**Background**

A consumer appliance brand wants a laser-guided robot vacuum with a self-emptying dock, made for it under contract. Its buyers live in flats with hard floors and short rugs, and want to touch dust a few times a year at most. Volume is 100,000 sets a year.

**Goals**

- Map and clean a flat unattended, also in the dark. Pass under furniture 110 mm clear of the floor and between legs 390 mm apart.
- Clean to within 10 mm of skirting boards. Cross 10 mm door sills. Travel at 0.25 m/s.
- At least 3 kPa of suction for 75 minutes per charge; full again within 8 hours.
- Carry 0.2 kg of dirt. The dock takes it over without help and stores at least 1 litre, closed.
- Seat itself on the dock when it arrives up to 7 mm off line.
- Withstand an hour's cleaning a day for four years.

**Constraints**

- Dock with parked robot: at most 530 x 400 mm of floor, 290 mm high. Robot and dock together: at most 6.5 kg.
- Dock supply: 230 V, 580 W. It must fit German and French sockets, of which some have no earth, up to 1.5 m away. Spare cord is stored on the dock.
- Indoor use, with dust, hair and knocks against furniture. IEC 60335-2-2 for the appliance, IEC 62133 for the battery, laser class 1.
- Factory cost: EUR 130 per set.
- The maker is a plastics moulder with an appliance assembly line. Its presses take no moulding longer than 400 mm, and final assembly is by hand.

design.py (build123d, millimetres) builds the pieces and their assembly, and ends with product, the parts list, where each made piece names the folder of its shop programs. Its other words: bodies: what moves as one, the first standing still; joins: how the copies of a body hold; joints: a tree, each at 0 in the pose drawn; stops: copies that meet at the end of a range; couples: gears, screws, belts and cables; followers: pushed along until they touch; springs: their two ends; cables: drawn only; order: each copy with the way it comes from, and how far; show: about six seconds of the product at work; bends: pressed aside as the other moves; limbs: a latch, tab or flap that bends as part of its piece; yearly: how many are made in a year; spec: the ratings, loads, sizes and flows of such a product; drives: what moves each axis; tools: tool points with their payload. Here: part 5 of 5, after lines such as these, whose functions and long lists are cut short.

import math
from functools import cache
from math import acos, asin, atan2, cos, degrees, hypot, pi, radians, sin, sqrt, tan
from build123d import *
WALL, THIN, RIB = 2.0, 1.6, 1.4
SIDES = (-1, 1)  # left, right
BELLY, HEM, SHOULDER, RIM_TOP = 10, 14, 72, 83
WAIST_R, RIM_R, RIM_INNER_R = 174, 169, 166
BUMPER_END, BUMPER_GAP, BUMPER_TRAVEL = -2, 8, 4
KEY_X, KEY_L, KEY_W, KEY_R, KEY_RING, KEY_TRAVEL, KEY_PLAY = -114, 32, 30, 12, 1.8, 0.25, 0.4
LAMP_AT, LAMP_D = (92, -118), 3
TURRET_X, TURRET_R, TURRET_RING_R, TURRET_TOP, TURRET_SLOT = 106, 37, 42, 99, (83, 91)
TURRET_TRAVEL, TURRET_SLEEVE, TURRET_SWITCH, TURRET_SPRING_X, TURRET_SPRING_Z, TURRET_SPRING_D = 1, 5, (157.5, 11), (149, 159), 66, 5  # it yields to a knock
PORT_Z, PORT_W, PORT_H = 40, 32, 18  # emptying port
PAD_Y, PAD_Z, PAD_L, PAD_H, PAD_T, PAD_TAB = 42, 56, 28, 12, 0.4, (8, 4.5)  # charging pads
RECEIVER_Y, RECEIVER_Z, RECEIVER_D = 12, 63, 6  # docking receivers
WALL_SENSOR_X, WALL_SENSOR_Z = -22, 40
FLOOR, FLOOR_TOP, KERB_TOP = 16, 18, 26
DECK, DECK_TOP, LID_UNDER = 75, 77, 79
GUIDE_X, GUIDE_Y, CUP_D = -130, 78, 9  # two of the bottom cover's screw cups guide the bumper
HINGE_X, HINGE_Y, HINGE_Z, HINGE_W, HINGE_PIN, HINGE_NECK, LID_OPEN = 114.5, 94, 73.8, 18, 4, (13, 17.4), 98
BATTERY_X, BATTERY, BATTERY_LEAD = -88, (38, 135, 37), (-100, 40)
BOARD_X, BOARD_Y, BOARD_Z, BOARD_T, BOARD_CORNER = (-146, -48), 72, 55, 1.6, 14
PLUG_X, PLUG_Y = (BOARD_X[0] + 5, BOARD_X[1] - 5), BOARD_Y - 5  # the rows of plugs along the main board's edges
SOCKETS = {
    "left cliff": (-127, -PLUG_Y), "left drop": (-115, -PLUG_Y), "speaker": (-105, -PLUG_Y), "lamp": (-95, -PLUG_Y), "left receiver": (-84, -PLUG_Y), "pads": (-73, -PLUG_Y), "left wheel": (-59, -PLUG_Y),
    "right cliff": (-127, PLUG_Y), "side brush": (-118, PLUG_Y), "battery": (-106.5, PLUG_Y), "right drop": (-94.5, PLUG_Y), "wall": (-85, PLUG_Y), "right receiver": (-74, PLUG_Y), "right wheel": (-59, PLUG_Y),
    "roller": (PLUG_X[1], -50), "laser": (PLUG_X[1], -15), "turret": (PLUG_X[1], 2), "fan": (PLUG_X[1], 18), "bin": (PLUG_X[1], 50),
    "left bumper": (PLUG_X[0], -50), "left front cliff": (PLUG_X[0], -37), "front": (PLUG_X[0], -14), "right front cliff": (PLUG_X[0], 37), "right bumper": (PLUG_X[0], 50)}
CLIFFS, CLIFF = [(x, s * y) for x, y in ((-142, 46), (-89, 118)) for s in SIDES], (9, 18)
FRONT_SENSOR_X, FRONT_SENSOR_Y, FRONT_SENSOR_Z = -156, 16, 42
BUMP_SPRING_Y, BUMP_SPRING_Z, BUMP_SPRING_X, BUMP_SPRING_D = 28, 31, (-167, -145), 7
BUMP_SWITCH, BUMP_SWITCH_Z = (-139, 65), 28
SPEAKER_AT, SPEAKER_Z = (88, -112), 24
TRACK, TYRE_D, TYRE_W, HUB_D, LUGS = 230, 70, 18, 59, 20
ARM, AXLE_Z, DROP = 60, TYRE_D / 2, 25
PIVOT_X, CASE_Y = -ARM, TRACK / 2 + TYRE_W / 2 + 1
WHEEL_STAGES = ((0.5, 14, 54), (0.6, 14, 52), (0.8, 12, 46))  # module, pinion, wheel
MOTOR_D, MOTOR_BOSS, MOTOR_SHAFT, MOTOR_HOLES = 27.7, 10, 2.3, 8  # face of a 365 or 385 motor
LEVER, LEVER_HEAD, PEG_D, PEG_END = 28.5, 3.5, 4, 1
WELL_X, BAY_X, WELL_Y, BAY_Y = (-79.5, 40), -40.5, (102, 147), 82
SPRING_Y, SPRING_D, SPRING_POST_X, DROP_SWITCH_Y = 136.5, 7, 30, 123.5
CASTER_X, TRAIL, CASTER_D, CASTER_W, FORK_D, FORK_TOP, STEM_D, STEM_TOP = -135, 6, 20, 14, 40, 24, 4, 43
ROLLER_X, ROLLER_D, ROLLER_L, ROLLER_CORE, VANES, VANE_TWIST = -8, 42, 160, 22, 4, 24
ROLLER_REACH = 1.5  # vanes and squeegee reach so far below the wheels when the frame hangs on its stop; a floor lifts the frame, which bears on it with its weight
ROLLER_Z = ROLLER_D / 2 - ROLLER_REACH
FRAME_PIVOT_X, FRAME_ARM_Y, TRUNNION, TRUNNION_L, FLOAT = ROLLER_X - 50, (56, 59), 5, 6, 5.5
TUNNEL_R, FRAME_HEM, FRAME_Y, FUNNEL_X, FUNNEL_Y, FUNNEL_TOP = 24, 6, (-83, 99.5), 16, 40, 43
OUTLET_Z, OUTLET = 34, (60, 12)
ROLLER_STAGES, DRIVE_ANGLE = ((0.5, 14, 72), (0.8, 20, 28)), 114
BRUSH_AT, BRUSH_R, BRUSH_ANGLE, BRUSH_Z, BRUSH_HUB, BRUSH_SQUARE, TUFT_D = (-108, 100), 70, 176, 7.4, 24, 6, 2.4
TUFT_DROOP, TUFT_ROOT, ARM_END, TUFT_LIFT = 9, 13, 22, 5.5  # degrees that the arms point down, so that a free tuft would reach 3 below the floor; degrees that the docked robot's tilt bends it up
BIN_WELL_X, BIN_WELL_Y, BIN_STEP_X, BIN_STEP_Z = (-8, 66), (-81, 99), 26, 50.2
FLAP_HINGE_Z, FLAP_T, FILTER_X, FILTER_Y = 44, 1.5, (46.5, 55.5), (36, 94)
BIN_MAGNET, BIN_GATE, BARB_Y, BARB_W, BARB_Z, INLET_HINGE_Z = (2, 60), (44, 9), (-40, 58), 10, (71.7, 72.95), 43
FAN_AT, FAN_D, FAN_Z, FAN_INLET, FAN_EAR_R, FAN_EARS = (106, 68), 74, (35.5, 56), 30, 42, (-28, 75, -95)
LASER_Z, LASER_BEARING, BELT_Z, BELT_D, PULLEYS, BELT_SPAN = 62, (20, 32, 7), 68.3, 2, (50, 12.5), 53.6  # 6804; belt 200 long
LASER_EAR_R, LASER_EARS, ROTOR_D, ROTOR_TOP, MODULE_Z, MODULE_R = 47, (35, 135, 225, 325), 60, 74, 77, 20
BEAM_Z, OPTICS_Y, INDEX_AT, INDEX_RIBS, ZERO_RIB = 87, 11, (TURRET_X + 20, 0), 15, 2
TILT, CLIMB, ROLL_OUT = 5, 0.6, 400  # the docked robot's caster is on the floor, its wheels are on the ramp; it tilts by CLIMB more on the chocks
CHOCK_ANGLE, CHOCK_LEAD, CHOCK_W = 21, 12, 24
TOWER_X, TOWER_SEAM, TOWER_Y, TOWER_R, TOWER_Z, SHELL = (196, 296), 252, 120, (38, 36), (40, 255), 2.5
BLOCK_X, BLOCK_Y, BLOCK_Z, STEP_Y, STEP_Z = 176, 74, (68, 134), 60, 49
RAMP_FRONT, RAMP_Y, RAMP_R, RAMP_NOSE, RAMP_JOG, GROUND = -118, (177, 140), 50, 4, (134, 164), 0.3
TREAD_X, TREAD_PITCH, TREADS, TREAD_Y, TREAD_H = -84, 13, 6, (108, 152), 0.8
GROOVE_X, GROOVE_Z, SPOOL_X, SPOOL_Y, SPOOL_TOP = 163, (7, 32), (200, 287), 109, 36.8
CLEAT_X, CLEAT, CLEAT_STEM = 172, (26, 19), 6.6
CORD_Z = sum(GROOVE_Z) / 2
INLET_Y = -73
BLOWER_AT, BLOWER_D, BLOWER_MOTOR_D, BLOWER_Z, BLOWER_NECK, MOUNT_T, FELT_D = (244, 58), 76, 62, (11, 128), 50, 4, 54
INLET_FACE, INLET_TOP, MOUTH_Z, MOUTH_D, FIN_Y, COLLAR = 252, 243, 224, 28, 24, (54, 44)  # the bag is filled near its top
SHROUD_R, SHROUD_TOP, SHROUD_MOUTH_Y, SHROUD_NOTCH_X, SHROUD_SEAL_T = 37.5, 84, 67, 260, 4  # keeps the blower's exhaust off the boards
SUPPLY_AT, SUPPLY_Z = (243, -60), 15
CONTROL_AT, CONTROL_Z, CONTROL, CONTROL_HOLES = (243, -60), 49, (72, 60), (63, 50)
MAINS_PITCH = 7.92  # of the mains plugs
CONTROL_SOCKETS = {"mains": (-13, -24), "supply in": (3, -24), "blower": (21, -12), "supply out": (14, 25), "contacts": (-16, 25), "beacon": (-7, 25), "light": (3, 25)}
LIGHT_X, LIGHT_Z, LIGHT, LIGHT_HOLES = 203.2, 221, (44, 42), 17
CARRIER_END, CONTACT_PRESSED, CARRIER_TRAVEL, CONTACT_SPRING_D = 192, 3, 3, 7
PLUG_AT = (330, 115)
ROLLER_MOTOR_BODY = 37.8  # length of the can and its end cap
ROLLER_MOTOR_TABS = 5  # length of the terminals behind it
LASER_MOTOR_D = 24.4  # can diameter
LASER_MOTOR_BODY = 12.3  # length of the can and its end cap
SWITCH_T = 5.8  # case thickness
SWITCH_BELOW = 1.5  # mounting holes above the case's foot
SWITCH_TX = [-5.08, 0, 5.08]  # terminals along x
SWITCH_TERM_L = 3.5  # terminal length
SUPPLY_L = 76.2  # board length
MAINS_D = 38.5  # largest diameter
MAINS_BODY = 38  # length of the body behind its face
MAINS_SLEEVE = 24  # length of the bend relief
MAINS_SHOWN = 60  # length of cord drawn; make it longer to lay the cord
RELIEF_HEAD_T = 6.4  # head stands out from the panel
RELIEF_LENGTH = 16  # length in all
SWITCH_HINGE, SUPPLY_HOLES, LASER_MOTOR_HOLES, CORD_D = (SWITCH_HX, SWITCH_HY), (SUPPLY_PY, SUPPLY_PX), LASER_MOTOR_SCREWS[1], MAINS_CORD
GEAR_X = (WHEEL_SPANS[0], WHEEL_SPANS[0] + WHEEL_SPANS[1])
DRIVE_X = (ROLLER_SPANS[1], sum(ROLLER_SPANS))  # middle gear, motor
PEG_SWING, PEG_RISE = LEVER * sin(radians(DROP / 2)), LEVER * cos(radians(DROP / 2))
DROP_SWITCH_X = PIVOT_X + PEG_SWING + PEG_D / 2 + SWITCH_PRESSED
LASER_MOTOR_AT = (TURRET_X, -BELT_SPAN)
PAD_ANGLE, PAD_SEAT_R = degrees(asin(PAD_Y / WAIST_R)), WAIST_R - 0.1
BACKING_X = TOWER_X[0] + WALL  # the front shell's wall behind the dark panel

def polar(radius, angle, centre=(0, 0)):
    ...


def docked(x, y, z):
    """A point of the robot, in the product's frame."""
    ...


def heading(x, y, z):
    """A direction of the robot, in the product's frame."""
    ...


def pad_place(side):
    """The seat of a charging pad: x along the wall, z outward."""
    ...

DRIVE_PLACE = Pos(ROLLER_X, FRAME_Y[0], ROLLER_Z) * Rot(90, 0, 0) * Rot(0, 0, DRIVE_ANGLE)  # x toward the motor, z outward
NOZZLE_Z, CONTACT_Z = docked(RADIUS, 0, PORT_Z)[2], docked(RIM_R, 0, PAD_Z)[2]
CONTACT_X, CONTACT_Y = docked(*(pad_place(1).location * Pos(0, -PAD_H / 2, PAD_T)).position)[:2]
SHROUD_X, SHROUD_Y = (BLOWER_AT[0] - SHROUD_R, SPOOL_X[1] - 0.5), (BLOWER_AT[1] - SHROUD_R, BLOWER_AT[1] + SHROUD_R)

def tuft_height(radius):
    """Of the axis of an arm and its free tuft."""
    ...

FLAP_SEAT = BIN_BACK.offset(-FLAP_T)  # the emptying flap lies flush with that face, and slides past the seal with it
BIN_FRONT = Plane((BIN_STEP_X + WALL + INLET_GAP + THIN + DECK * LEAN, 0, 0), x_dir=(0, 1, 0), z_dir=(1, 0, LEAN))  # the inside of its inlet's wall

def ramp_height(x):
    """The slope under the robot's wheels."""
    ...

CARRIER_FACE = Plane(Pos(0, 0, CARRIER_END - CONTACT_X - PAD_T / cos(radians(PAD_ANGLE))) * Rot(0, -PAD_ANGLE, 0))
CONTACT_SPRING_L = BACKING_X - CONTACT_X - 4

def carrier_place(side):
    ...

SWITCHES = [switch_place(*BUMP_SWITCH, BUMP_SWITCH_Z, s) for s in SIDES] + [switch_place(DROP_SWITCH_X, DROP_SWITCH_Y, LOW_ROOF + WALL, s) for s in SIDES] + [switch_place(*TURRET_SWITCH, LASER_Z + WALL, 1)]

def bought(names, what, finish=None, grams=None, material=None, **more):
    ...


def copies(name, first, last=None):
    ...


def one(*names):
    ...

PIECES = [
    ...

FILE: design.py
    bought("Power supply connectors", SUPPLY, "white nylon", 2, "nylon"),
    bought("Strain relief", "strain relief bushing, hole 12 x 10.8, for round cord 6.2 to 6.6, closes to 5.6", "white plastic", 1.39, "pa6"),
    bought("Mains plug", MAINS := "European mains plug CEE 7/17, 10 A, 2 m cord 2 x 0.75 mm2", "#c4c4c4 plastic", 139.2, "pvc"), bought("Mains plug pins", MAINS, "nickel", 5.8, "brass, nickel plated"),
]

UP, DOWN, AHEAD, ASTERN = heading(0, 0, 1), heading(0, 0, -1), heading(-1, 0, 0), heading(1, 0, 0)
LEFT, RIGHT, ABOVE, BELOW, FROM_FRONT, FROM_REAR = (0, -1, 0), (0, 1, 0), (0, 0, 1), (0, 0, -1), (-1, 0, 0), (1, 0, 0)
bodies, joins, joints, stops, couples, followers, springs, drives = {"dock": []}, [], [], [], [], [], [], []


def joint(name, on, pieces, at, axis, kind="hinge", **more):
    """A body of these copies, and its joint of the same name."""
    bodies[name] = pieces
    joints.append({"name": name, "type": kind, "on": on, "moves": name, "at": at, "axis": axis, **more})


def join(how, base, *others):
    joins.extend([other, base, how] for other in others)


def stop(name, at, *between):
    stops.append({"joint": name, "at": at, "between": list(between)})


def mesh(follows, drive, ratio, *between):
    couples.append({"follows": follows, "drive": drive, "ratio": ratio, "between": list(between)})


def put(names, way=None, travel=25, **more):
    return {"put": [names] if isinstance(names, str) else names, **({"from": way, "travel": travel} if way else {}), **more}


def built(group, steps, way, travel=25, **more):
    """A group that is built aside, and the step that puts it in."""
    return [{"group": group, "steps": steps}, put(f"@{group}", way, travel, **more)]


def rings(name, k=1):
    return [f"{name} bearing inner ring-{k}", f"{name} bearing outer ring-{k}"]


ROBOT = [*one("Chassis", "Bottom cover", "Top cover", "Top trim", "Rear panel", "Key ring", "Status lamp", "Turret spring", "Left wheel housing", "Right wheel housing", "Bellows", "Brush motor", "Bin well", "Bin seal",
              "Emptying duct", "Duct seal", "Fan duct", "Fan seal", "Fan", "Muffler", "Laser base", "Laser bearing inner ring", "Fixed coil", "Index sensor", "Laser motor", "Laser belt", "Main board", "Key post screw",
              "Key switch", "Battery", "Front sensor", "Wall sensor", "Bin sensor", "Speaker", "Speaker cone", "Speaker gasket", "Speaker terminals"), "Magnet-2", *copies("Contact plate", 3, 4),
         *[copy for name, count in (("Cover screw", 8), ("Body screw", 8), ("Housing screw", 6), ("Pivot bush", 2), ("Wheel spring", 2), ("Bumper spring", 2), ("Microswitch", 5), ("Microswitch terminals", 5), ("Harness tray", 2), ("Frame screw", 2), ("Frame washer", 2), ("Brush motor screw", 2), ("Fan screw", 3),
                                    ("Laser motor screw", 2), ("Laser screw", 4), ("Laser washer", 4), ("Board screw", 4), ("Cliff sensor", 4), ("Sensor screw", 2), ("Docking receiver", 2), ("Hinge keeper", 2), ("Keeper screw", 4)) for copy in copies(name, 1, count)]]
CASTER_AT = docked(CASTER_X + TRAIL, 0, CASTER_D / 2)
# The robot only stands on the dock: its wheels climb the chocks, it rolls out, and it levels out about its caster as they come down the ramp.
joint("robot", "dock", ROBOT, CASTER_AT, FROM_FRONT, "turn-slide", about=RIGHT, range={"slide": [0, ROLL_OUT], "turn": [-CLIMB, TILT]}, comes_out=True, lifts_off=True, holds_by=["Tyre-1", "Ramp-1"],
      after={"robot.turn": -CLIMB, "robot.slide": ROLL_OUT})

arm_steps = []
for k, (side, s) in enumerate(zip(("left", "right"), SIDES), 1):
    arm, wheel, outward, inward, housing, cover = f"{side} arm", f"{side} wheel", (0, s, 0), (0, -s, 0), f"{side.title()} wheel housing-1", f"{side.title()} gear cover-1"
    case, motor, shaft, pinion, first, second, axle, hub, tyre, pin, bush = (f"{name}-{k}" for name in ("Gear case", "Wheel motor", "Wheel motor shaft", "Pinion", "First gear", "Second gear", "Axle gear", "Wheel hub", "Tyre", "Pivot pin", "Pivot bush"))
    (inner, outer), pins, motor_screws, case_screws = rings("Wheel", k), copies("Gear pin", 2 * k - 1, 2 * k), copies("Motor screw", 2 * k - 1, 2 * k), copies("Case screw", 4 * k - 3, 4 * k)
    axis_at = lambda x: docked(PIVOT_X + x, s * (CASE_Y + 5), AXLE_Z)
    joint(arm, "robot", [case, cover, motor, outer, pin, *pins, *motor_screws, *case_screws], axis_at(0), RIGHT, range=[0, DROP], lifted=True, after={"robot.slide": ROLL_OUT})
    joint(wheel, arm, [axle, inner, hub, tyre, f"Wheel screw-{k}"], axis_at(ARM), LEFT)
    for name, pieces, x in ((f"{side} second gear", [second], GEAR_X[1]), (f"{side} first gear", [first], GEAR_X[0]), (f"{side} motor", [shaft, pinion], 0)):
        joint(name, arm, pieces, axis_at(x), LEFT)
    for (_, small, large), follows, drive, between in zip(WHEEL_STAGES, (f"{side} motor", f"{side} first gear", f"{side} second gear"), (f"{side} first gear", f"{side} second gear", wheel), ((pinion, first), (first, second), (second, axle))):
        mesh(follows, drive, -large / small, *between)
    drives.append({"joint": wheel, "by": [motor, shaft], "rated": 0.29, "peak": 0.5, "speed": 490})  # 54.9:1 at 75 %; the driver limits the peak
    stop(arm, 0, case, housing)
    stop(arm, DROP, cover, housing)
    springs.append({"copy": f"Wheel spring-{k}", "from": [arm, docked(PIVOT_X - PEG_SWING + PEG_D / 2, s * SPRING_Y, AXLE_Z + PEG_RISE)], "to": ["robot", docked(SPRING_POST_X, s * SPRING_Y, AXLE_Z + PEG_RISE)]})
    springs.append({"copy": f"Bumper spring-{k}", "from": ["bumper", docked(BUMP_SPRING_X[0], s * BUMP_SPRING_Y, BUMP_SPRING_Z)], "to": ["robot", docked(BUMP_SPRING_X[1], s * BUMP_SPRING_Y, BUMP_SPRING_Z)]})
    springs.append({"copy": f"Contact spring-{k}", "from": ["dock", (BACKING_X, s * CONTACT_Y, CONTACT_Z)], "to": [f"{side} contact", (BACKING_X - CONTACT_SPRING_L, s * CONTACT_Y, CONTACT_Z)]})
    join("glue", case, outer)
    join("press", case, *pins)
    join("press", cover, pin)
    join("press", shaft, pinion)
    join("press", housing, f"Harness tray-{k}")
    join("press", axle, inner)
    join("overmould", hub, tyre)
    join("glue", housing, f"Microswitch-{k + 2}")
    join("glue", "Chassis-1", f"Microswitch-{k}")
    for n, name, presser in ((k, f"{side} bumper switch", "Bumper-1"), (k + 2, f"{side} drop switch", cover)):
        joint(name, "robot", [f"Microswitch lever-{n}"], docked(*(SWITCHES[n - 1] * Pos(*SWITCH_HINGE, SWITCH_T / 2)).position), heading(0, 0, -s), range=[0, 10.5])
        followers.append({"joint": name, "between": [f"Microswitch lever-{n}", presser], "toward": -1})
    joint(f"{side} contact", "dock", [f"Contact carrier-{k}", f"Contact plate-{k}"], (CARRIER_END, s * CONTACT_Y, CONTACT_Z), FROM_REAR, "slide", range=[-CONTACT_PRESSED, CARRIER_TRAVEL], after={"robot.slide": ROLL_OUT})
    followers.append({"joint": f"{side} contact", "between": [f"Contact plate-{k}", f"Contact plate-{k + 2}"], "toward": -1})
    stop(f"{side} contact", -CONTACT_PRESSED, f"Contact carrier-{k}", "Dark panel-1")
    stop(f"{side} contact", CARRIER_TRAVEL, f"Contact carrier-{k}", "Front shell-1")
    join("glue", f"Contact carrier-{k}", f"Contact plate-{k}")
    arm_steps += [
        *built(arm, [put(case), put([inner, outer], outward), put([motor, shaft], inward, 45), put(motor_screws, outward), put(pinion, outward), put(pins, outward), put(first, outward), put(second, outward), put(axle, outward, 35),
                     *built(f"{side} cover", [put(cover), put(pin, outward)], outward), put(case_screws, outward),
                     *built(wheel, [put(hub), put(tyre, in_place="poured")], inward), put(f"Wheel screw-{k}", inward), put(bush, outward)], UP, 90),
        put(housing, UP, 60), put(copies("Housing screw", 3 * k - 2, 3 * k), UP), put(f"Wheel spring-{k}", UP),
        *[put([f"Microswitch{part}-{n}" for part in ("", " lever", " terminals")], UP) for n in (k, k + 2)], put(f"Harness tray-{k}", UP)]

joint("caster", "robot", one("Caster fork", "Caster stem", "Caster axle"), docked(CASTER_X, 0, FORK_TOP + 12), UP, after={"robot.slide": ROLL_OUT, "robot.turn": TILT})  # it swivels once the robot is level
joint("caster wheel", "caster", one("Caster wheel"), CASTER_AT, LEFT)
join("press", "Caster fork-1", "Caster stem-1", "Caster axle-1")

drive_at = lambda x: docked(*(DRIVE_PLACE * Pos(x, 0, 6)).position)
joint("roller frame", "robot", [*one("Roller frame", "Roller guard", "Squeegee", "Drive case", "Drive cover", "Roller motor", "Middle gear pin", "Drive bearing outer ring", "Cap bearing outer ring", "End cap"),
                                *copies("Drive screw", 1, 2), *copies("Drive cover screw", 1, 3), *copies("Motor screw", 5, 6)], docked(FRAME_PIVOT_X, 0, ROLLER_Z), LEFT, range=[0, FLOAT], holds_by="load")
joint("roller", "roller frame", one("Roller core", "Roller vanes", "Roller plug", "Roller pin", "Socket gear", "Drive bearing inner ring", "Cap bearing inner ring"), docked(ROLLER_X, 0, ROLLER_Z), RIGHT)
joint("middle gear", "roller frame", one("Middle gear"), drive_at(DRIVE_X[0]), RIGHT)
joint("roller motor", "roller frame", ["Roller motor shaft-1", "Pinion-3"], drive_at(DRIVE_X[1]), RIGHT)
mesh("middle gear", "roller", -ROLLER_STAGES[1][2] / ROLLER_STAGES[1][1], "Middle gear-1", "Socket gear-1")
mesh("roller motor", "middle gear", -ROLLER_STAGES[0][2] / ROLLER_STAGES[0][1], "Pinion-3", "Middle gear-1")
stop("roller frame", 0, "Roller frame-1", "Bottom cover-1")
stop("roller frame", FLOAT, "Roller frame-1", "Bin well-1")
drives.append({"joint": "roller", "by": one("Roller motor", "Roller motor shaft"), "rated": 0.048, "peak": 0.12, "speed": 6600})  # 7.2:1 at 85 %
join("glue", "Drive case-1", "Drive bearing outer ring-1")
join("press", "Drive case-1", "Middle gear pin-1")
join("press", "Socket gear-1", "Drive bearing inner ring-1")
join("press", "Roller motor shaft-1", "Pinion-3")
join("press", "Roller core-1", "Roller pin-1")
join("press", "Roller pin-1", "Cap bearing inner ring-1")
join("press", "End cap-1", "Cap bearing outer ring-1")
join("weld", "Roller core-1", "Roller plug-1")
join("overmould", "Roller core-1", "Roller vanes-1")
join("snap", "Roller frame-1", "Roller guard-1")
join("glue", "Roller guard-1", "Squeegee-1")

joint("side brush", "robot", one("Brush motor shaft", "Brush hub", "Brush screw"), docked(*BRUSH_AT, FLOOR), UP)
for k, tuft in enumerate(copies("Tuft", 1, 3), 1):  # off the dock the tufts spring down until they lie on the floor
    angle = BRUSH_ANGLE + 120 * (k - 1)
    joint(f"tuft {k}", "side brush", [tuft], docked(*polar(ARM_END, angle, BRUSH_AT), tuft_height(ARM_END)), heading(*polar(1, angle + 90), 0), range=[0, TUFT_LIFT], flexes=tuft, after={"robot.slide": ROLL_OUT, "robot.turn": TILT})
drives.append({"joint": "side brush", "by": one("Brush motor", "Brush motor shaft"), "rated": 0.05, "peak": 0.1, "speed": 1200})
joins.extend(["Brush hub-1", tuft, "overmould"] for tuft in copies("Tuft", 1, 3))
joint("fan", "robot", one("Fan impeller"), docked(*FAN_AT, FAN_Z[1]), UP)
drives.append({"joint": "fan", "by": one("Fan", "Fan impeller"), "rated": 0.012, "peak": 0.02, "speed": 108000})
joint("blower", "dock", one("Blower rotor"), (*BLOWER_AT, BLOWER_Z[0] + 6), ABOVE)
drives.append({"joint": "blower", "by": one("Blower", "Blower rotor"), "rated": 0.1, "peak": 0.2, "speed": 192000})

joint("laser", "robot", [*one("Laser rotor", "Laser hood", "Ranging module", "Laser bearing outer ring", "Turning coil"), *copies("Module screw", 1, 3)], docked(TURRET_X, 0, BELT_Z), UP)
joint("laser motor", "robot", one("Laser motor shaft", "Laser pulley"), docked(*LASER_MOTOR_AT, BELT_Z), UP)
couples.append({"follows": "laser motor", "drive": "laser", "between": one("Laser pulley", "Laser rotor"), "belt": "Laser belt-1"})
drives.append({"joint": "laser", "by": one("Laser motor", "Laser motor shaft"), "rated": 0.002, "peak": 0.008, "speed": 1800})  # 4:1
join("glue", "Laser base-1", "Laser bearing inner ring-1", "Index sensor-1", "Fixed coil-1")
join("glue", "Laser rotor-1", "Laser bearing outer ring-1", "Laser hood-1")
join("glue", "Laser motor shaft-1", "Laser pulley-1")
join("glue", "Ranging module-1", "Turning coil-1")
# A rail too high for the bumper pushes the turret's cap back onto its switch
joint("turret", "robot", one("Turret cap"), docked(TURRET_X, 0, LASER_Z + WALL), ASTERN, "slide", range=[0, TURRET_TRAVEL])
stop("turret", 0, "Turret cap-1", "Laser base-1")
stop("turret", TURRET_TRAVEL, "Turret cap-1", "Laser base-1")
springs.append({"copy": "Turret spring-1", "from": ["turret", docked(TURRET_SPRING_X[0], 0, TURRET_SPRING_Z)], "to": ["robot", docked(TURRET_SPRING_X[1], 0, TURRET_SPRING_Z)]})
joint("turret switch", "robot", ["Microswitch lever-5"], docked(*(SWITCHES[4] * Pos(*SWITCH_HINGE, SWITCH_T / 2)).position), DOWN, range=[0, 10.5])
followers.append({"joint": "turret switch", "between": ["Microswitch lever-5", "Turret cap-1"], "toward": -1})
join("glue", "Laser base-1", "Microswitch-5")

# The bumper also yields a little sideways, so that a slanting bump works only one of its switches
joint("bumper", "robot", one("Bumper", "Rub strip", "Front window"), docked(GUIDE_X, 0, HEM), ASTERN, "slide", range=[0, BUMPER_TRAVEL])
stop("bumper", 0, "Bumper-1", "Bottom cover-1")
stop("bumper", BUMPER_TRAVEL, "Bumper-1", "Bottom cover-1")
join("overmould", "Bumper-1", "Rub strip-1")
join("glue", "Bumper-1", "Front window-1")
joint("lid", "robot", ["Lid-1", "Magnet-3", *copies("Lid hinge", 1, 2)], docked(HINGE_X, 0, HINGE_Z), RIGHT, range=[0, LID_OPEN], holds_by="hand")
stop("lid", 0, "Lid-1", "Top trim-1")
stop("lid", LID_OPEN, "Lid hinge-1", "Hinge keeper-1")
join("weld", "Lid-1", *copies("Lid hinge", 1, 2))
join("glue", "Lid-1", "Magnet-3")
# The key rests on the switch's button; in its free play upward it leaves the button behind
joint("key", "robot", one("Key", "Key switch button"), docked(KEY_X, 0, DECK), DOWN, "slide", range=[-KEY_PLAY, KEY_TRAVEL])
stop("key", -KEY_PLAY, "Key-1", "Top cover-1")
stop("key", KEY_TRAVEL, "Key switch button-1", "Key switch-1")
joint("bin", "robot", [*one("Bin", "Bin lid", "Filter", "Inlet flap", "Emptying flap"), "Magnet-4"], docked(45, 0, 45), UP, "slide", range=[0, 65], comes_out=True, holds_by="hand", after={"lid": LID_OPEN})
join("snap", "Bin-1", "Bin lid-1")
join("glue", "Bin-1", "Inlet flap-1", "Emptying flap-1")  # along their upper edges only
join("glue", "Bin lid-1", "Magnet-4")
joint("dock lid", "dock", one("Dock lid", "Lid seal", "Magnet"), (sum(TOWER_X) / 2, 0, TOWER_Z[1]), ABOVE, "slide", range=[0, 30], loose=True)
join("glue", "Dock lid-1", "Lid seal-1", "Magnet-1")

join("glue", "Top cover-1", "Top trim-1", "Key ring-1", "Magnet-2", "Status lamp-1", *copies("Contact plate", 3, 4), *copies("Docking receiver", 1, 2))
join("snap", "Top cover-1", "Rear panel-1")
join("glue", "Chassis-1", "Speaker-1", "Wall sensor-1", "Muffler-1", "Fan duct-1")
join("snap", "Chassis-1", *copies("Cliff sensor", 1, 4))
join("weld", "Bin well-1", "Emptying duct-1")
join("glue", "Bin well-1", "Bin seal-1", "Fan duct-1", "Bin sensor-1")
join("snap", "Bin well-1", "Bellows-1")
join("glue", "Fan duct-1", "Fan seal-1")
join("glue", "Emptying duct-1", "Duct seal-1")
join("solder", "Main board-1", "Key switch-1")
join("glue", "Ramp-1", *copies("Grip pad", 1, 2), *copies("Rubber foot", 1, 4))
join("glue", "Dock foot-1", "Shroud seal-1", *copies("Rubber foot", 5, 6))
join("snap", "Dock foot-1", "Strain relief-1")
join("glue", "Front shell-1", "Dark panel-1", "Light guide-1", "Beacon-1")
join("glue", "Rear shell-1", "Exhaust foam-1")
join("weld", "Bag chamber-1", "Riser-1")
join("glue", "Bag chamber-1", "Bag inlet-1")
join("rests", "Bag chamber-1", "Blower filter-1")
join("press", "Riser-1", "Nozzle-1")
join("rests", "Bag inlet-1", "Dust bag-1")

scaled = lambda way, length: [length * part for part in way]
robot_steps = [
    put("Chassis-1"), *arm_steps,
    *built("roller frame", [
        put("Drive case-1"), put(rings("Drive"), RIGHT), put(one("Roller motor", "Roller motor shaft"), RIGHT, 50), put(copies("Motor screw", 5, 6), LEFT), put("Pinion-3", LEFT), put("Socket gear-1", LEFT),
        put("Middle gear pin-1", LEFT), put("Middle gear-1", LEFT), put("Drive cover-1", LEFT), put(copies("Drive cover screw", 1, 3), LEFT), put("Roller frame-1", RIGHT, 60), put(copies("Drive screw", 1, 2), LEFT)], DOWN, 80),
    put(copies("Frame washer", 1, 2), DOWN), put(copies("Frame screw", 1, 2), DOWN), put(copies("Cliff sensor", 1, 4), DOWN),
    *built("bin well", [put("Bin well-1"), put("Emptying duct-1", ASTERN), put("Duct seal-1", ASTERN), put("Bin sensor-1", AHEAD), put("Bin seal-1", path=[scaled(AHEAD, 4), scaled(UP, 70)])], UP, 70), put("Bellows-1", path=[scaled(ASTERN, 14), scaled(UP, 70)]),
    put("Fan duct-1", UP, 60), put("Fan seal-1", UP, 60), put(one("Fan", "Fan impeller"), UP, 60), put(copies("Fan screw", 1, 3), UP), put(one("Muffler", "Wall sensor"), UP, 60),
    put(one("Speaker", "Speaker cone", "Speaker gasket", "Speaker terminals"), UP, 60),
    put(one("Brush motor", "Brush motor shaft"), UP, 70), put(copies("Brush motor screw", 1, 2), UP), put("Front sensor-1", UP), put(copies("Sensor screw", 1, 2), UP),

    *built("laser unit", [
        put("Laser base-1"), put("Index sensor-1", DOWN), put(one("Laser motor", "Laser motor shaft"), DOWN), put(copies("Laser motor screw", 1, 2), UP), put("Laser pulley-1", UP), put(rings("Laser"), UP), put("Fixed coil-1", UP),
        put("Laser rotor-1", UP), *built("ranging module", [put("Ranging module-1"), put("Turning coil-1", DOWN)], UP), put(copies("Module screw", 1, 3), UP), put("Laser hood-1", UP, 30), put("Laser belt-1", in_place="wound"),
        put([f"Microswitch{part}-5" for part in ("", " lever", " terminals")], UP)], UP, 50),
    put("Turret cap-1", UP, 40), put(copies("Laser washer", 1, 4), UP), put(copies("Laser screw", 1, 4), UP), put("Turret spring-1", UP),
    *built("main board", [put("Main board-1"), put(one("Key switch", "Key switch button"), UP)], UP, 40), put([*copies("Board screw", 1, 4), "Key post screw-1"], UP),
    # Every lead is plugged in before the top cover closes. The cover lies upside down in a nest, with the key in it, and the chassis is turned over onto it;
    # the robot stays so until its bottom cover is screwed on, and battery, caster and bumper lie in their places meanwhile.
    *built("top cover", [put("Top cover-1"), put(["Top trim-1", "Key ring-1", "Magnet-2"], UP), put(one("Key", "Status lamp"), DOWN), put(copies("Docking receiver", 1, 2), AHEAD),
                         *[put(f"Contact plate-{k}", heading(*polar(1, s * PAD_ANGLE), 0)) for k, s in enumerate(SIDES, 3)]], UP, 100),
    put(copies("Body screw", 1, 8), DOWN, 60),
    *built("bumper", [put("Bumper-1"), put("Rub strip-1", in_place="poured"), put("Front window-1", ASTERN), put(copies("Bumper spring", 1, 2), ASTERN)], AHEAD, 180),
    put("Battery-1", DOWN, 50), *built("caster", [put("Caster fork-1"), put("Caster stem-1", UP), put("Caster wheel-1", DOWN), put("Caster axle-1", LEFT, 35)], DOWN, 50),
    put("Bottom cover-1", DOWN, 30), put(copies("Cover screw", 1, 8), DOWN),
    *built("roller", [put("Roller core-1"), put("Roller vanes-1", in_place="poured"), put("Roller plug-1", LEFT), put("Roller pin-1", RIGHT), put(rings("Cap"), RIGHT), put("End cap-1", RIGHT)], None, path=[(0, 6, 0), scaled(DOWN, 50)]),
    *built("guard", [put("Roller guard-1"), put("Squeegee-1", AHEAD, 10)], DOWN), *built("side brush", [put(copies("Tuft", 1, 3)), put("Brush hub-1", in_place="poured")], DOWN), put("Brush screw-1", DOWN),
    *built("bin", [put("Bin-1"), put("Emptying flap-1", ASTERN), put("Inlet flap-1", path=[scaled(ASTERN, 4), scaled(UP, 60)]), put("Filter-1", UP, 60), put("Bin lid-1", UP), put("Magnet-4", UP)], UP, 70),
    *built("lid", [put("Lid-1"), put([*copies("Lid hinge", 1, 2), "Magnet-3"], DOWN)], UP, 45), put(copies("Hinge keeper", 1, 2), UP), put(copies("Keeper screw", 1, 4), UP), put("Rear panel-1", UP, 30)]
order = [
    put("Dock foot-1"), put(copies("Rubber foot", 5, 6), BELOW), put("Strain relief-1", FROM_FRONT, 15), put("Cord cleat-1", LEFT), put("Cord cleat-2", RIGHT), put("Cleat screw-1", RIGHT), put("Cleat screw-2", LEFT),
    # The control board lies on top, where its plugs are in reach until the rear shell goes on.
    put([f"Power supply {part}-1" for part in ("board", "windings", "capacitors", "connectors")], ABOVE, 130), put(copies("Supply screw", 1, 4), ABOVE), put("Control board-1", ABOVE, 100), put(copies("Control board screw", 1, 4), ABOVE),
    *built("ramp", [put("Ramp-1"), put(copies("Grip pad", 1, 2), ABOVE), put(copies("Rubber foot", 1, 4), BELOW)], FROM_FRONT, 140), put(copies("Ramp screw", 1, 4), BELOW),
    put("Blower mount-1", ABOVE, 130), put("Shroud seal-1", ABOVE, 60), put(one("Blower", "Blower rotor"), ABOVE, 130), put("Blower mount-2", ABOVE),
    *built("chamber", [put("Bag chamber-1"), put("Riser-1", BELOW), put("Bag inlet-1", ABOVE, 130)], ABOVE, 100), put(copies("Chamber screw", 1, 3), ABOVE, 130),
    *built("front shell", [put("Front shell-1"), put("Light guide-1", FROM_REAR), put("Light board-1", FROM_REAR), put(copies("Light board screw", 1, 2), FROM_REAR), put(["Beacon-1", *copies("Contact spring", 1, 2)], FROM_FRONT, 30),
                           *built("panel", [put("Dark panel-1"), *[step for k in (1, 2) for step in built(f"contact {k}", [put(f"Contact carrier-{k}"), put(f"Contact plate-{k}", FROM_FRONT)], FROM_REAR, 40)]], FROM_FRONT, 60)], FROM_FRONT, 100),
    *built("rear shell", [put("Rear shell-1"), put("Exhaust foam-1", FROM_FRONT)], FROM_REAR, 90), put([*copies("Shell screw", 1, 6), *copies("Base screw", 1, 2)], FROM_REAR, 90), put("Nozzle-1", FROM_FRONT),
    put("Blower filter-1", ABOVE, 130), put("Dust bag-1", ABOVE, 130), *built("dock lid", [put("Dock lid-1"), put(one("Lid seal", "Magnet"), BELOW)], ABOVE), put(one("Mains plug", "Mains plug pins"), ABOVE),
    *built("robot", robot_steps, None, path=[(-20, 0, 5), (0, 0, 120)])]

# Supply rails
#   230 V, 2.6 A, double insulated: mains plug, grey cord, fuse on the control board; from there to the power supply, and through the relay to the blower
#   24 V, 1.25 A: power supply, control board, red and black wires to the sprung contacts, the robot's pads; from there to the main board's charger chip, which
#     needs no controller, trickles a flat pack and then holds 1 A and 16.8 V, and through a diode to the 5 V converter, so that the dock wakes the robot
#   14.4 V, 7 A peak (roller 2, wheels 1 each, fan 2.1, side brush and 5 V 0.9): battery with its own protection, 10 A plug, 8 A fuse, and a main switch on the board that
#     the key closes and the controller holds; a long press or a low pack opens it. 5 V, 1.5 A and 3.3 V, 0.8 A are made behind it
#   5 V, 0.1 A in the dock, from a step-down converter: to the beacon and the light board, whose magnetic sensor blocks the relay while the lid is off
# Drivers and inputs, all on the main board, each with the lead of its name below
#   wheel motors: an H-bridge each, limited to 1 A; their encoders go to two timer inputs
#   roller motor: an H-bridge, limited to 2 A; side brush and laser motor: a low-side MOSFET with a free-wheel diode each
#   fan: 14.4 V, speed command and tachometer, for the driver on its motor
#   laser coil and index sensor: 5 V through a switch; the ranges go to the Linux module, which makes the map, and the index to a timer input
#   front sensor: two analogue inputs; cliff, wall and bin sensors, bumper, turret and drop switches, docking receivers: digital inputs
#   key: on the board; it stops the drives, as do a drop switch, a cliff and the watchdog. Speaker and lamp: an output each
# The leads of lamp, pads and receivers are 150 longer, so that they are plugged in with the top cover open, and fold into the empty rear corners
cables = []
PLUG_TOP, LANE_Z = BOARD_Z + BOARD_T + 6, DECK - 3.5  # the harness runs under the deck, in the trays on the wheel housings


def lead(diameter, colour, corners, body="dock", last=None):
    """A cable through corners, which are rounded to five diameters where there is room; its end may be on another body."""
    corners = [Vector(*corner) for corner in corners]
    legs = [b - a for a, b in zip(corners, corners[1:])]
    reaches = [0, *[5 * diameter * tan(radians(a.get_angle(b)) / 2) for a, b in zip(legs, legs[1:])], 0]
    shares = [min(1, leg.length / (a + b + 0.01)) for leg, a, b in zip(legs, reaches, reaches[1:])]
    reaches = [reach * min(shares[max(k - 1, 0):k + 1]) for k, reach in enumerate(reaches)]
    through = []
    for start, leg, before, after in zip(corners, legs, reaches, reaches[1:]):
        for along in (before, leg.length - after) if leg.length - before - after > 1 else ((before + leg.length - after) / 2 if before and after else 0 if after else leg.length,):
            point, way = tuple(start + leg.normalized() * along), tuple(leg.normalized())
            stay = [body, point, way] if body == "dock" else [body, docked(*point), heading(*way)]
            if not through or math.dist(stay[1], through[-1][1]) > 0.01:
                through.append(stay)
    through[-1][0] = last or body
    cables.append({"d": diameter, "finish": f"{colour} plastic", "through": through})


def plugged(socket, diameter, colours, top, *corners, pin=0, ways=(), ends=(), last=None):
    """Wires that rise from a plug on the main board and run side by side, each to its own end. A grey one is a sheathed lead of several cores.
    Over a wide plug they fan out to their ways."""
    (x, y), colours = SOCKETS[socket], colours.split()
    row = Vector(1, 0) if abs(y) == PLUG_Y else Vector(0, 1)
    middle = [Vector(x, y, PLUG_TOP) + row * pin, Vector(x, y, top) + row * pin, *[Vector(*corner) for corner in corners]]
    starts = [tuple(middle[0] + row * along) for along in ways]
    legs, across = [(b - a).normalized() for a, b in zip(middle, middle[1:])], [row]
    for come, go in zip(legs, legs[1:]):
        mitre = (come + go).normalized()
        across.append(row - come * (row.dot(mitre) / come.dot(mitre)))
        row = across[-1] - go * across[-1].dot(go)
    for k, colour in enumerate(colours):
        way = [tuple(point + side * ((k - (len(colours) - 1) / 2) * (diameter + 0.1))) for point, side in zip(middle, [*across, row])]
        lead(diameter, colour, [starts[k] if ways else way[0], *way[1:], *ends[k:k + 1]], "robot", last)


def terminals_of(switch):
    """The common and the make terminal of a microswitch."""
    return [tuple((switch * Pos(x, 0.5 - SWITCH_BELOW - SWITCH_TERM_L, SWITCH_T / 2 + 0.5)).position) for x in SWITCH_TX[:2]]


for k, (side, s) in enumerate(zip(("left", "right"), SIDES)):
    (front_x, front_y), (cliff_x, cliff_y) = CLIFFS[k], CLIFFS[2 + k]
    plugged(f"{side} wheel", 1.5, "red black grey", LANE_Z, (PIVOT_X, s * (BAY_Y + 8), LANE_Z), (PIVOT_X, s * (BAY_Y + 7.5), AXLE_Z + MOTOR_D / 2 - 1), ways=(-5, -3, 2), last=f"{side} arm")
    plugged(f"{side} drop", 1, "blue black", 67, (-104 + 5 * s, s * 90, 67), (-45, s * 106, 68), (DROP_SWITCH_X + 6, s * (DROP_SWITCH_Y - 4), 67), ends=terminals_of(SWITCHES[2 + k]))
    plugged(f"{side} cliff", 1.5, "grey", 69, (cliff_x - 3, cliff_y, 69), (cliff_x, cliff_y, 26))
    plugged(f"{side} front cliff", 1.5, "grey", 69, (-153, s * 42, 69), (-153, s * 42, 45), (front_x, front_y, 36), (front_x, front_y, 26))
    plugged(f"{side} bumper", 1, "blue black", 68, (-134, s * 81, 68), (-131, s * 80, 44), (BUMP_SWITCH[0] + 6, s * (BUMP_SWITCH[1] + 2), 38), ends=terminals_of(SWITCHES[k]))
plugged("front", 1.8, "grey", 70, (FRONT_SENSOR_X, -6, 70), (FRONT_SENSOR_X, -6, FRONT_SENSOR_Z + 12))
# The pack's own short lead plugs into this one, and the two come out with it once the bottom cover is off; drawn as one lead
for k, colour in enumerate(("red", "yellow", "black"), -1):
    plug, end = SOCKETS["battery"][0] - k * MAINS_PITCH / 2, BATTERY_LEAD[0] - k * 2.4
    lead(2.2, colour, [(plug, BOARD_Y + 4, PLUG_TOP - 1), (plug, 83, PLUG_TOP - 1), (end, 83, BATTERY_LEAD[1]), (end, BATTERY[1] / 2, BATTERY_LEAD[1])], "robot")
plugged("side brush", 1.2, "red black", 69, (BRUSH_AT[0] - 5, BRUSH_AT[1] - 5, 69), (BRUSH_AT[0] - 5, BRUSH_AT[1] - 5, 58))
plugged("wall", 1.5, "grey", LANE_Z, (-76, 80, LANE_Z), (-75, 141, LANE_Z), (-66, 149.3, LANE_Z), (-32, 149.3, LANE_Z), (WALL_SENSOR_X, 157, 64), (WALL_SENSOR_X, 157, WALL_SENSOR_Z + 5))
plugged("bin", 1.5, "grey", 69, (-34, BIN_MAGNET[1], 69), (-26, BIN_MAGNET[1], DECK - 1.6), (BIN_WELL_X[0] - 6, BIN_MAGNET[1], DECK - 1.6))
for k, colour in zip(SIDES, ("red", "black")):
    tab = (DRIVE_PLACE * Pos(DRIVE_X[1], k * 9.1, -ROLLER_MOTOR_BODY - ROLLER_MOTOR_TABS + 1)).position
    plugged("roller", 1.6, colour, 69, (-46 + k, -27 - k, 69), (tab.X, -27 - k, tab.Z), tuple(tab), pin=-k, last="roller frame")
plugged("fan", 1.4, "red black grey", LANE_Z, (-39.5, SOCKETS["fan"][1], LANE_Z), (-39.5, 131, LANE_Z), (58, 131, LANE_Z), (76, 104, 68), (76, FAN_AT[1], 60), (FAN_AT[0] - 16, FAN_AT[1], 60), ways=(-3.75, -1.25, 2.5))
plugged("right receiver", 1.5, "grey", LANE_Z, (-66, 135, LANE_Z), (62, 135, LANE_Z), (82, 102, 69), (90, 52, 68), (135, 52, 68), (152, 40, 66), (WAIST_R - 8, RECEIVER_Y + 2, RECEIVER_Z))
plugged("turret", 1, "blue black", LANE_Z, (-44, SOCKETS["turret"][1], LANE_Z), (-44, 138, LANE_Z), (66, 138, LANE_Z), (86, 110, LANE_Z), (80, 60, LANE_Z), (130, 55, LANE_Z), (164, 26, LANE_Z), (165, 12, LANE_Z), ends=terminals_of(SWITCHES[4]))
plugged("left receiver", 1.5, "grey", LANE_Z, (-70, -100, LANE_Z), (-66, -139, LANE_Z), (66, -139, LANE_Z), (108, -92, 52), (136, -66, 52), (156, -34, 58), (WAIST_R - 8, -RECEIVER_Y - 2, RECEIVER_Z))
plugged("lamp", 1, "white black", LANE_Z, (-97, -90, LANE_Z), (-72, -141.4, LANE_Z), (62, -141.4, LANE_Z), (84, LAMP_AT[1] - 10, 66), (*LAMP_AT, 65), ends=[(LAMP_AT[0] + s * 1.25, LAMP_AT[1], DECK - 4) for s in SIDES])
plugged("speaker", 1, "orange black", LANE_Z, (-104, -90, LANE_Z), (-76, -144, LANE_Z), (56, -144, LANE_Z), (SPEAKER_AT[0], -135, 50), (SPEAKER_AT[0], -135, SPEAKER_Z - 4.2), (SPEAKER_AT[0], SPEAKER_AT[1] - 9, SPEAKER_Z - 4.2))
for s, colour in zip(SIDES, ("red", "black")):  # the left pad is plus, as the dock's left contact is
    tab = (pad_place(s).location * Pos(0, PAD_H / 2 + PAD_T / 2, 0.5 - PAD_TAB[1])).position
    across = [(153, -22, 56), (156, 24, 56)] if s > 0 else []
    plugged("pads", 1.4, colour, LANE_Z, (-63 + s, -136.3 + 0.8 * s, LANE_Z), (63 - s, -136.3 + 0.8 * s, LANE_Z), (105, -88 + s, 54.5), (134, -62 + s, 56), *across, tuple(tab), pin=2.5 * s)
to_laser = [[(-44 - 1.8 * k, -36, LANE_Z), (-44 - 1.8 * k, -129.5 - 1.8 * k, LANE_Z), (54 + 2 * k, -129.5 - 1.8 * k, LANE_Z), (74 + 2 * k, -95, 66)] for k in range(3)]
# Three cores each: supply, ground and the index pulses; supply, ground and the ranges. The two leads share the plug's third and fourth ways
plugged("laser", 1, "grey", LANE_Z, *to_laser[0], (84, -50, 57), (INDEX_AT[0], -22, 57), (INDEX_AT[0], INDEX_AT[1] - 1, LASER_Z - 1), pin=4)
plugged("laser", 1.5, "grey", LANE_Z, *to_laser[1], (86, -52, 53), (100, -8, 54), (TURRET_X, -3, 57), (TURRET_X, -3, ROTOR_TOP - WALL))
plugged("laser", 1, "red black", LANE_Z, *to_laser[2], (96, -74, 44), pin=-5, ends=[(TURRET_X + s * LASER_MOTOR_D / 3, LASER_MOTOR_AT[1] - 1, LASER_Z - LASER_MOTOR_BODY - 2) for s in (1, -1)])

# The dock's leads, from the plugs on the control board
MAINS_TOP, SIGNAL_TOP, SUPPLY_TOP = CONTROL_Z + BOARD_T + 11, CONTROL_Z + BOARD_T + 6, SUPPLY_Z + 11
CORD_END = SPOOL_X[0] + RELIEF_LENGTH - RELIEF_HEAD_T - 0.5
CONTROL_PLUGS = {name: (CONTROL_AT[0] + x, CONTROL_AT[1] + y) for name, (x, y) in CONTROL_SOCKETS.items()}


def from_control(socket, pin, diameter, colour, top, *corners, last=None):
    (x, y), mains = CONTROL_PLUGS[socket], CONTROL_SOCKETS[socket][1] < 0
    lead(diameter, colour, [(x + pin, y, MAINS_TOP if mains else SIGNAL_TOP), (x + pin, y, top), *corners], last=last)


OVER_BOARD, BY_WALL = CONTROL_Z + 24, 203.5
for s, colour in zip(SIDES, ("brown", "blue")):
    pin, core, (x, y) = s * MAINS_PITCH / 2, INLET_Y + 1.2 * s, SUPPLY_AT
    from_control("mains", pin, 2, colour, OVER_BOARD + 1.2 * s, (BY_WALL, core, OVER_BOARD + 1.2 * s), (BY_WALL, core, 42), (214.5, core, 32), (214.5, core, CORD_Z), (CORD_END, core, CORD_Z))
    from_control("supply in", pin, 2, colour, OVER_BOARD - 4, (x + pin, y - SUPPLY_L / 2 + 3, OVER_BOARD - 4), (x + pin, y - SUPPLY_L / 2 + 3, SUPPLY_TOP))
    x, z = SHROUD_NOTCH_X + 1.1 * s, SHROUD_TOP - 1.2
    from_control("blower", pin, 2, colour, z, (x, -40, z), (x, SHROUD_Y[0] + 4, z), (x, BLOWER_AT[1] - sqrt((BLOWER_MOTOR_D / 2)**2 - (x - BLOWER_AT[0])**2), z - 3))
for k, (s, colour) in enumerate(zip(SIDES, ("red", "black"))):
    out = (SUPPLY_AT[0] + s * MAINS_PITCH / 2, SUPPLY_AT[1] + SUPPLY_L / 2 - 3)
    from_control("supply out", s, 1.5, colour, OVER_BOARD - 5, (*out, OVER_BOARD - 5), (*out, SUPPLY_TOP))
    y, across = s * (CONTACT_Y + 8), [(BY_WALL + 3, -28, 100), (BY_WALL + 3, 30, 100)] if s > 0 else []
    tab = (carrier_place(s) * CARRIER_FACE.location * Pos(3, PAD_H / 2 - 0.6, 0.5 - PAD_TAB[1])).position
    from_control("contacts", s, 1.4, colour, CONTACT_Z - 4, *across, (BY_WALL + 0.5, y, CONTACT_Z), (CONTACT_X + 16, y, CONTACT_Z), tuple(tab), last=f"{('left', 'right')[k]} contact")
from_control("beacon", 0, 1.5, "grey", 90, (BY_WALL, -26, BLOCK_Z[1] - 18), (BY_WALL, 20, BLOCK_Z[1] - 18), (BACKING_X - 5, 20, BLOCK_Z[1] - 18), (BACKING_X - 5, 12, BLOCK_Z[1] - 18))
from_control("light", 0, 1.8, "white", 100, (BY_WALL, -32, 124), (202, 0, 160), (202, 0, LIGHT_Z - LIGHT[1] / 2 + 1))
# The cord leaves its bush, goes round the foot to each cleat in turn, and on to the plug.
LOW_RUN, HIGH_RUN, FLANK, BACK, TURN = CORD_Z - 6.7, CORD_Z + 6.7, SPOOL_Y + CORD_D / 2 + 0.6, SPOOL_X[1] + CORD_D / 2 + 0.6, CLEAT_X - 6.7


def round_foot(z, side):
    """Round the foot's two rear corners, from one side to the other."""
    return [(x, s * y, z) for s in (side, -side) for x, y in ((BACK - 18.5, FLANK), (BACK, FLANK - 18.5))[::s * side]]


lead(CORD_D, "#c4c4c4", [(CORD_END, INLET_Y, CORD_Z), (SPOOL_X[0] - RELIEF_HEAD_T - 1, INLET_Y, CORD_Z), (181, INLET_Y, CORD_Z), (181, -FLANK, CORD_Z), *round_foot(CORD_Z, -1), (225, FLANK, LOW_RUN), (TURN, FLANK, LOW_RUN), (TURN, FLANK, HIGH_RUN),
                         *round_foot(HIGH_RUN, 1), (TURN, -FLANK, HIGH_RUN), (TURN, -FLANK, LOW_RUN), *round_foot(LOW_RUN, -1)[:2], (BACK, -62, LOW_RUN), (PLUG_AT[0], -36, MAINS_D / 2), (PLUG_AT[0], -16, MAINS_D / 2),
                         (PLUG_AT[0], PLUG_AT[1] - MAINS_BODY - MAINS_SLEEVE - MAINS_SHOWN, MAINS_D / 2)])

ROLL = degrees(1 / AXLE_Z)  # of a wheel, for each millimetre


def working(distance, seconds, clock, height, out=False):
    """The robot has come so far, with its wheels at this height and its brushes, fan and laser running; out on the floor, its tufts and its roller lie on it."""
    spin = {"roller": -900 * clock, "side brush": 360 * clock, "laser": 540 * clock, "fan": -1440 * clock}
    wheels = {"left wheel": ROLL * distance, "right wheel": ROLL * distance, "caster wheel": ROLL * distance * TYRE_D / CASTER_D}
    lying = {"roller frame": degrees(ROLLER_REACH / (ROLLER_X - FRAME_PIVOT_X)) * (distance > 0), **{f"tuft {k}": TUFT_LIFT * out for k in (1, 2, 3)}}
    return {"move": {"robot.slide": distance, "robot.turn": TILT - degrees(asin(height / -(CASTER_X + TRAIL))), **wheels, **spin, **lying}, "seconds": seconds, "steady": True}


# From the dock to the floor: how far the wheels have come and how high they stand, on the chocks' crest, at their foot, where the slope ends, and on the ramp's nose
TRACK_HEIGHTS = [(13, ramp_height(-13) + AXLE_Z * (1 - cos(radians(CHOCK_ANGLE)))), (28, ramp_height(-26)), (70, ramp_height(-70) + TREAD_H), (-RAMP_FRONT + 6, RAMP_NOSE)]
SPEED, FAR = 120, 300
WAY_OUT = [*TRACK_HEIGHTS, (140, 0), (FAR, 0)]
WAY_BACK = [*WAY_OUT[-2::-1], (0, -(CASTER_X + TRAIL) * sin(radians(TILT)))]


def drive_along(way, start, clock):
    steps = []
    for distance, height in way:
        seconds, start = abs(distance - start) / SPEED, distance
        clock += seconds
        steps.append(working(distance, round(seconds, 2), clock, height, not height))
    return steps


product = {
    "name": "Laser-guided robot vacuum with self-emptying dock",
    "yearly": 100000,
    "pieces": {name: facts for some in PIECES for name, facts in some.items()},
    "bodies": bodies, "joins": joins, "joints": joints, "stops": stops, "couples": couples, "followers": followers, "springs": springs, "drives": drives, "cables": cables, "order": order,
    "bends": [["Bellows-1", "Roller frame-1"],  # its collar is stretched over the frame's spigot, where the suction tightens it, and rises with the frame; drawn at rest
              ["Nozzle-1", "Top cover-1"]],  # the robot's wall spreads the lip
    "limbs": [{"name": "emptying flap", "of": "Emptying flap-1", "box": [[-PORT_W, 0, -1], [PORT_W, FLAP_HINGE_Z, 2]], "at": docked(*(FLAP_SEAT.location * Pos(0, FLAP_HINGE_Z, 0.5)).position), "axis": LEFT, "range": [0, 70]},
              {"name": "inlet flap", "of": "Inlet flap-1", "box": [[-OUTLET[0], 0, -1], [OUTLET[0], INLET_HINGE_Z, 2]], "at": docked(*(BIN_FRONT.location * Pos(0, INLET_HINGE_Z, 0.25)).position), "axis": LEFT, "range": [0, 70]}],
    "tools": [{"on": "Bin-1", "at": docked(45, 0, 40), "payload_kg": 0.2}],
    "show": [*drive_along(WAY_OUT, 0, 0), {"move": {"bumper": BUMPER_TRAVEL, "turret": TURRET_TRAVEL}, "seconds": 0.3}, {"move": {"bumper": 0, "turret": 0}, "seconds": 0.3},
             *drive_along(WAY_BACK, FAR, FAR / SPEED), {"move": {"blower": -1440}, "light": True, "seconds": 0.6}, {"move": {"lid": LID_OPEN}, "seconds": 0.8}, {"move": {"lid": 0}, "seconds": 0.6}],
    "spec": {"grams": 5700,
             "volts": 230, "watts": 580,
             "flows": [{"of": "air", "in": docked(FUNNEL_X, 0, OUTLET_Z), "out": docked(FAN_AT[0] - FAN_D / 2 + 12, FAN_AT[1] + 50, sum(FAN_Z) / 2), "open": {"inlet flap": 70}, "bore": 8},
                       {"of": "air", "in": docked(45, 0, OUTLET_Z), "out": (INLET_FACE - 4, 0, MOUTH_Z), "open": {"emptying flap": 70}, "bore": 12}]},
}
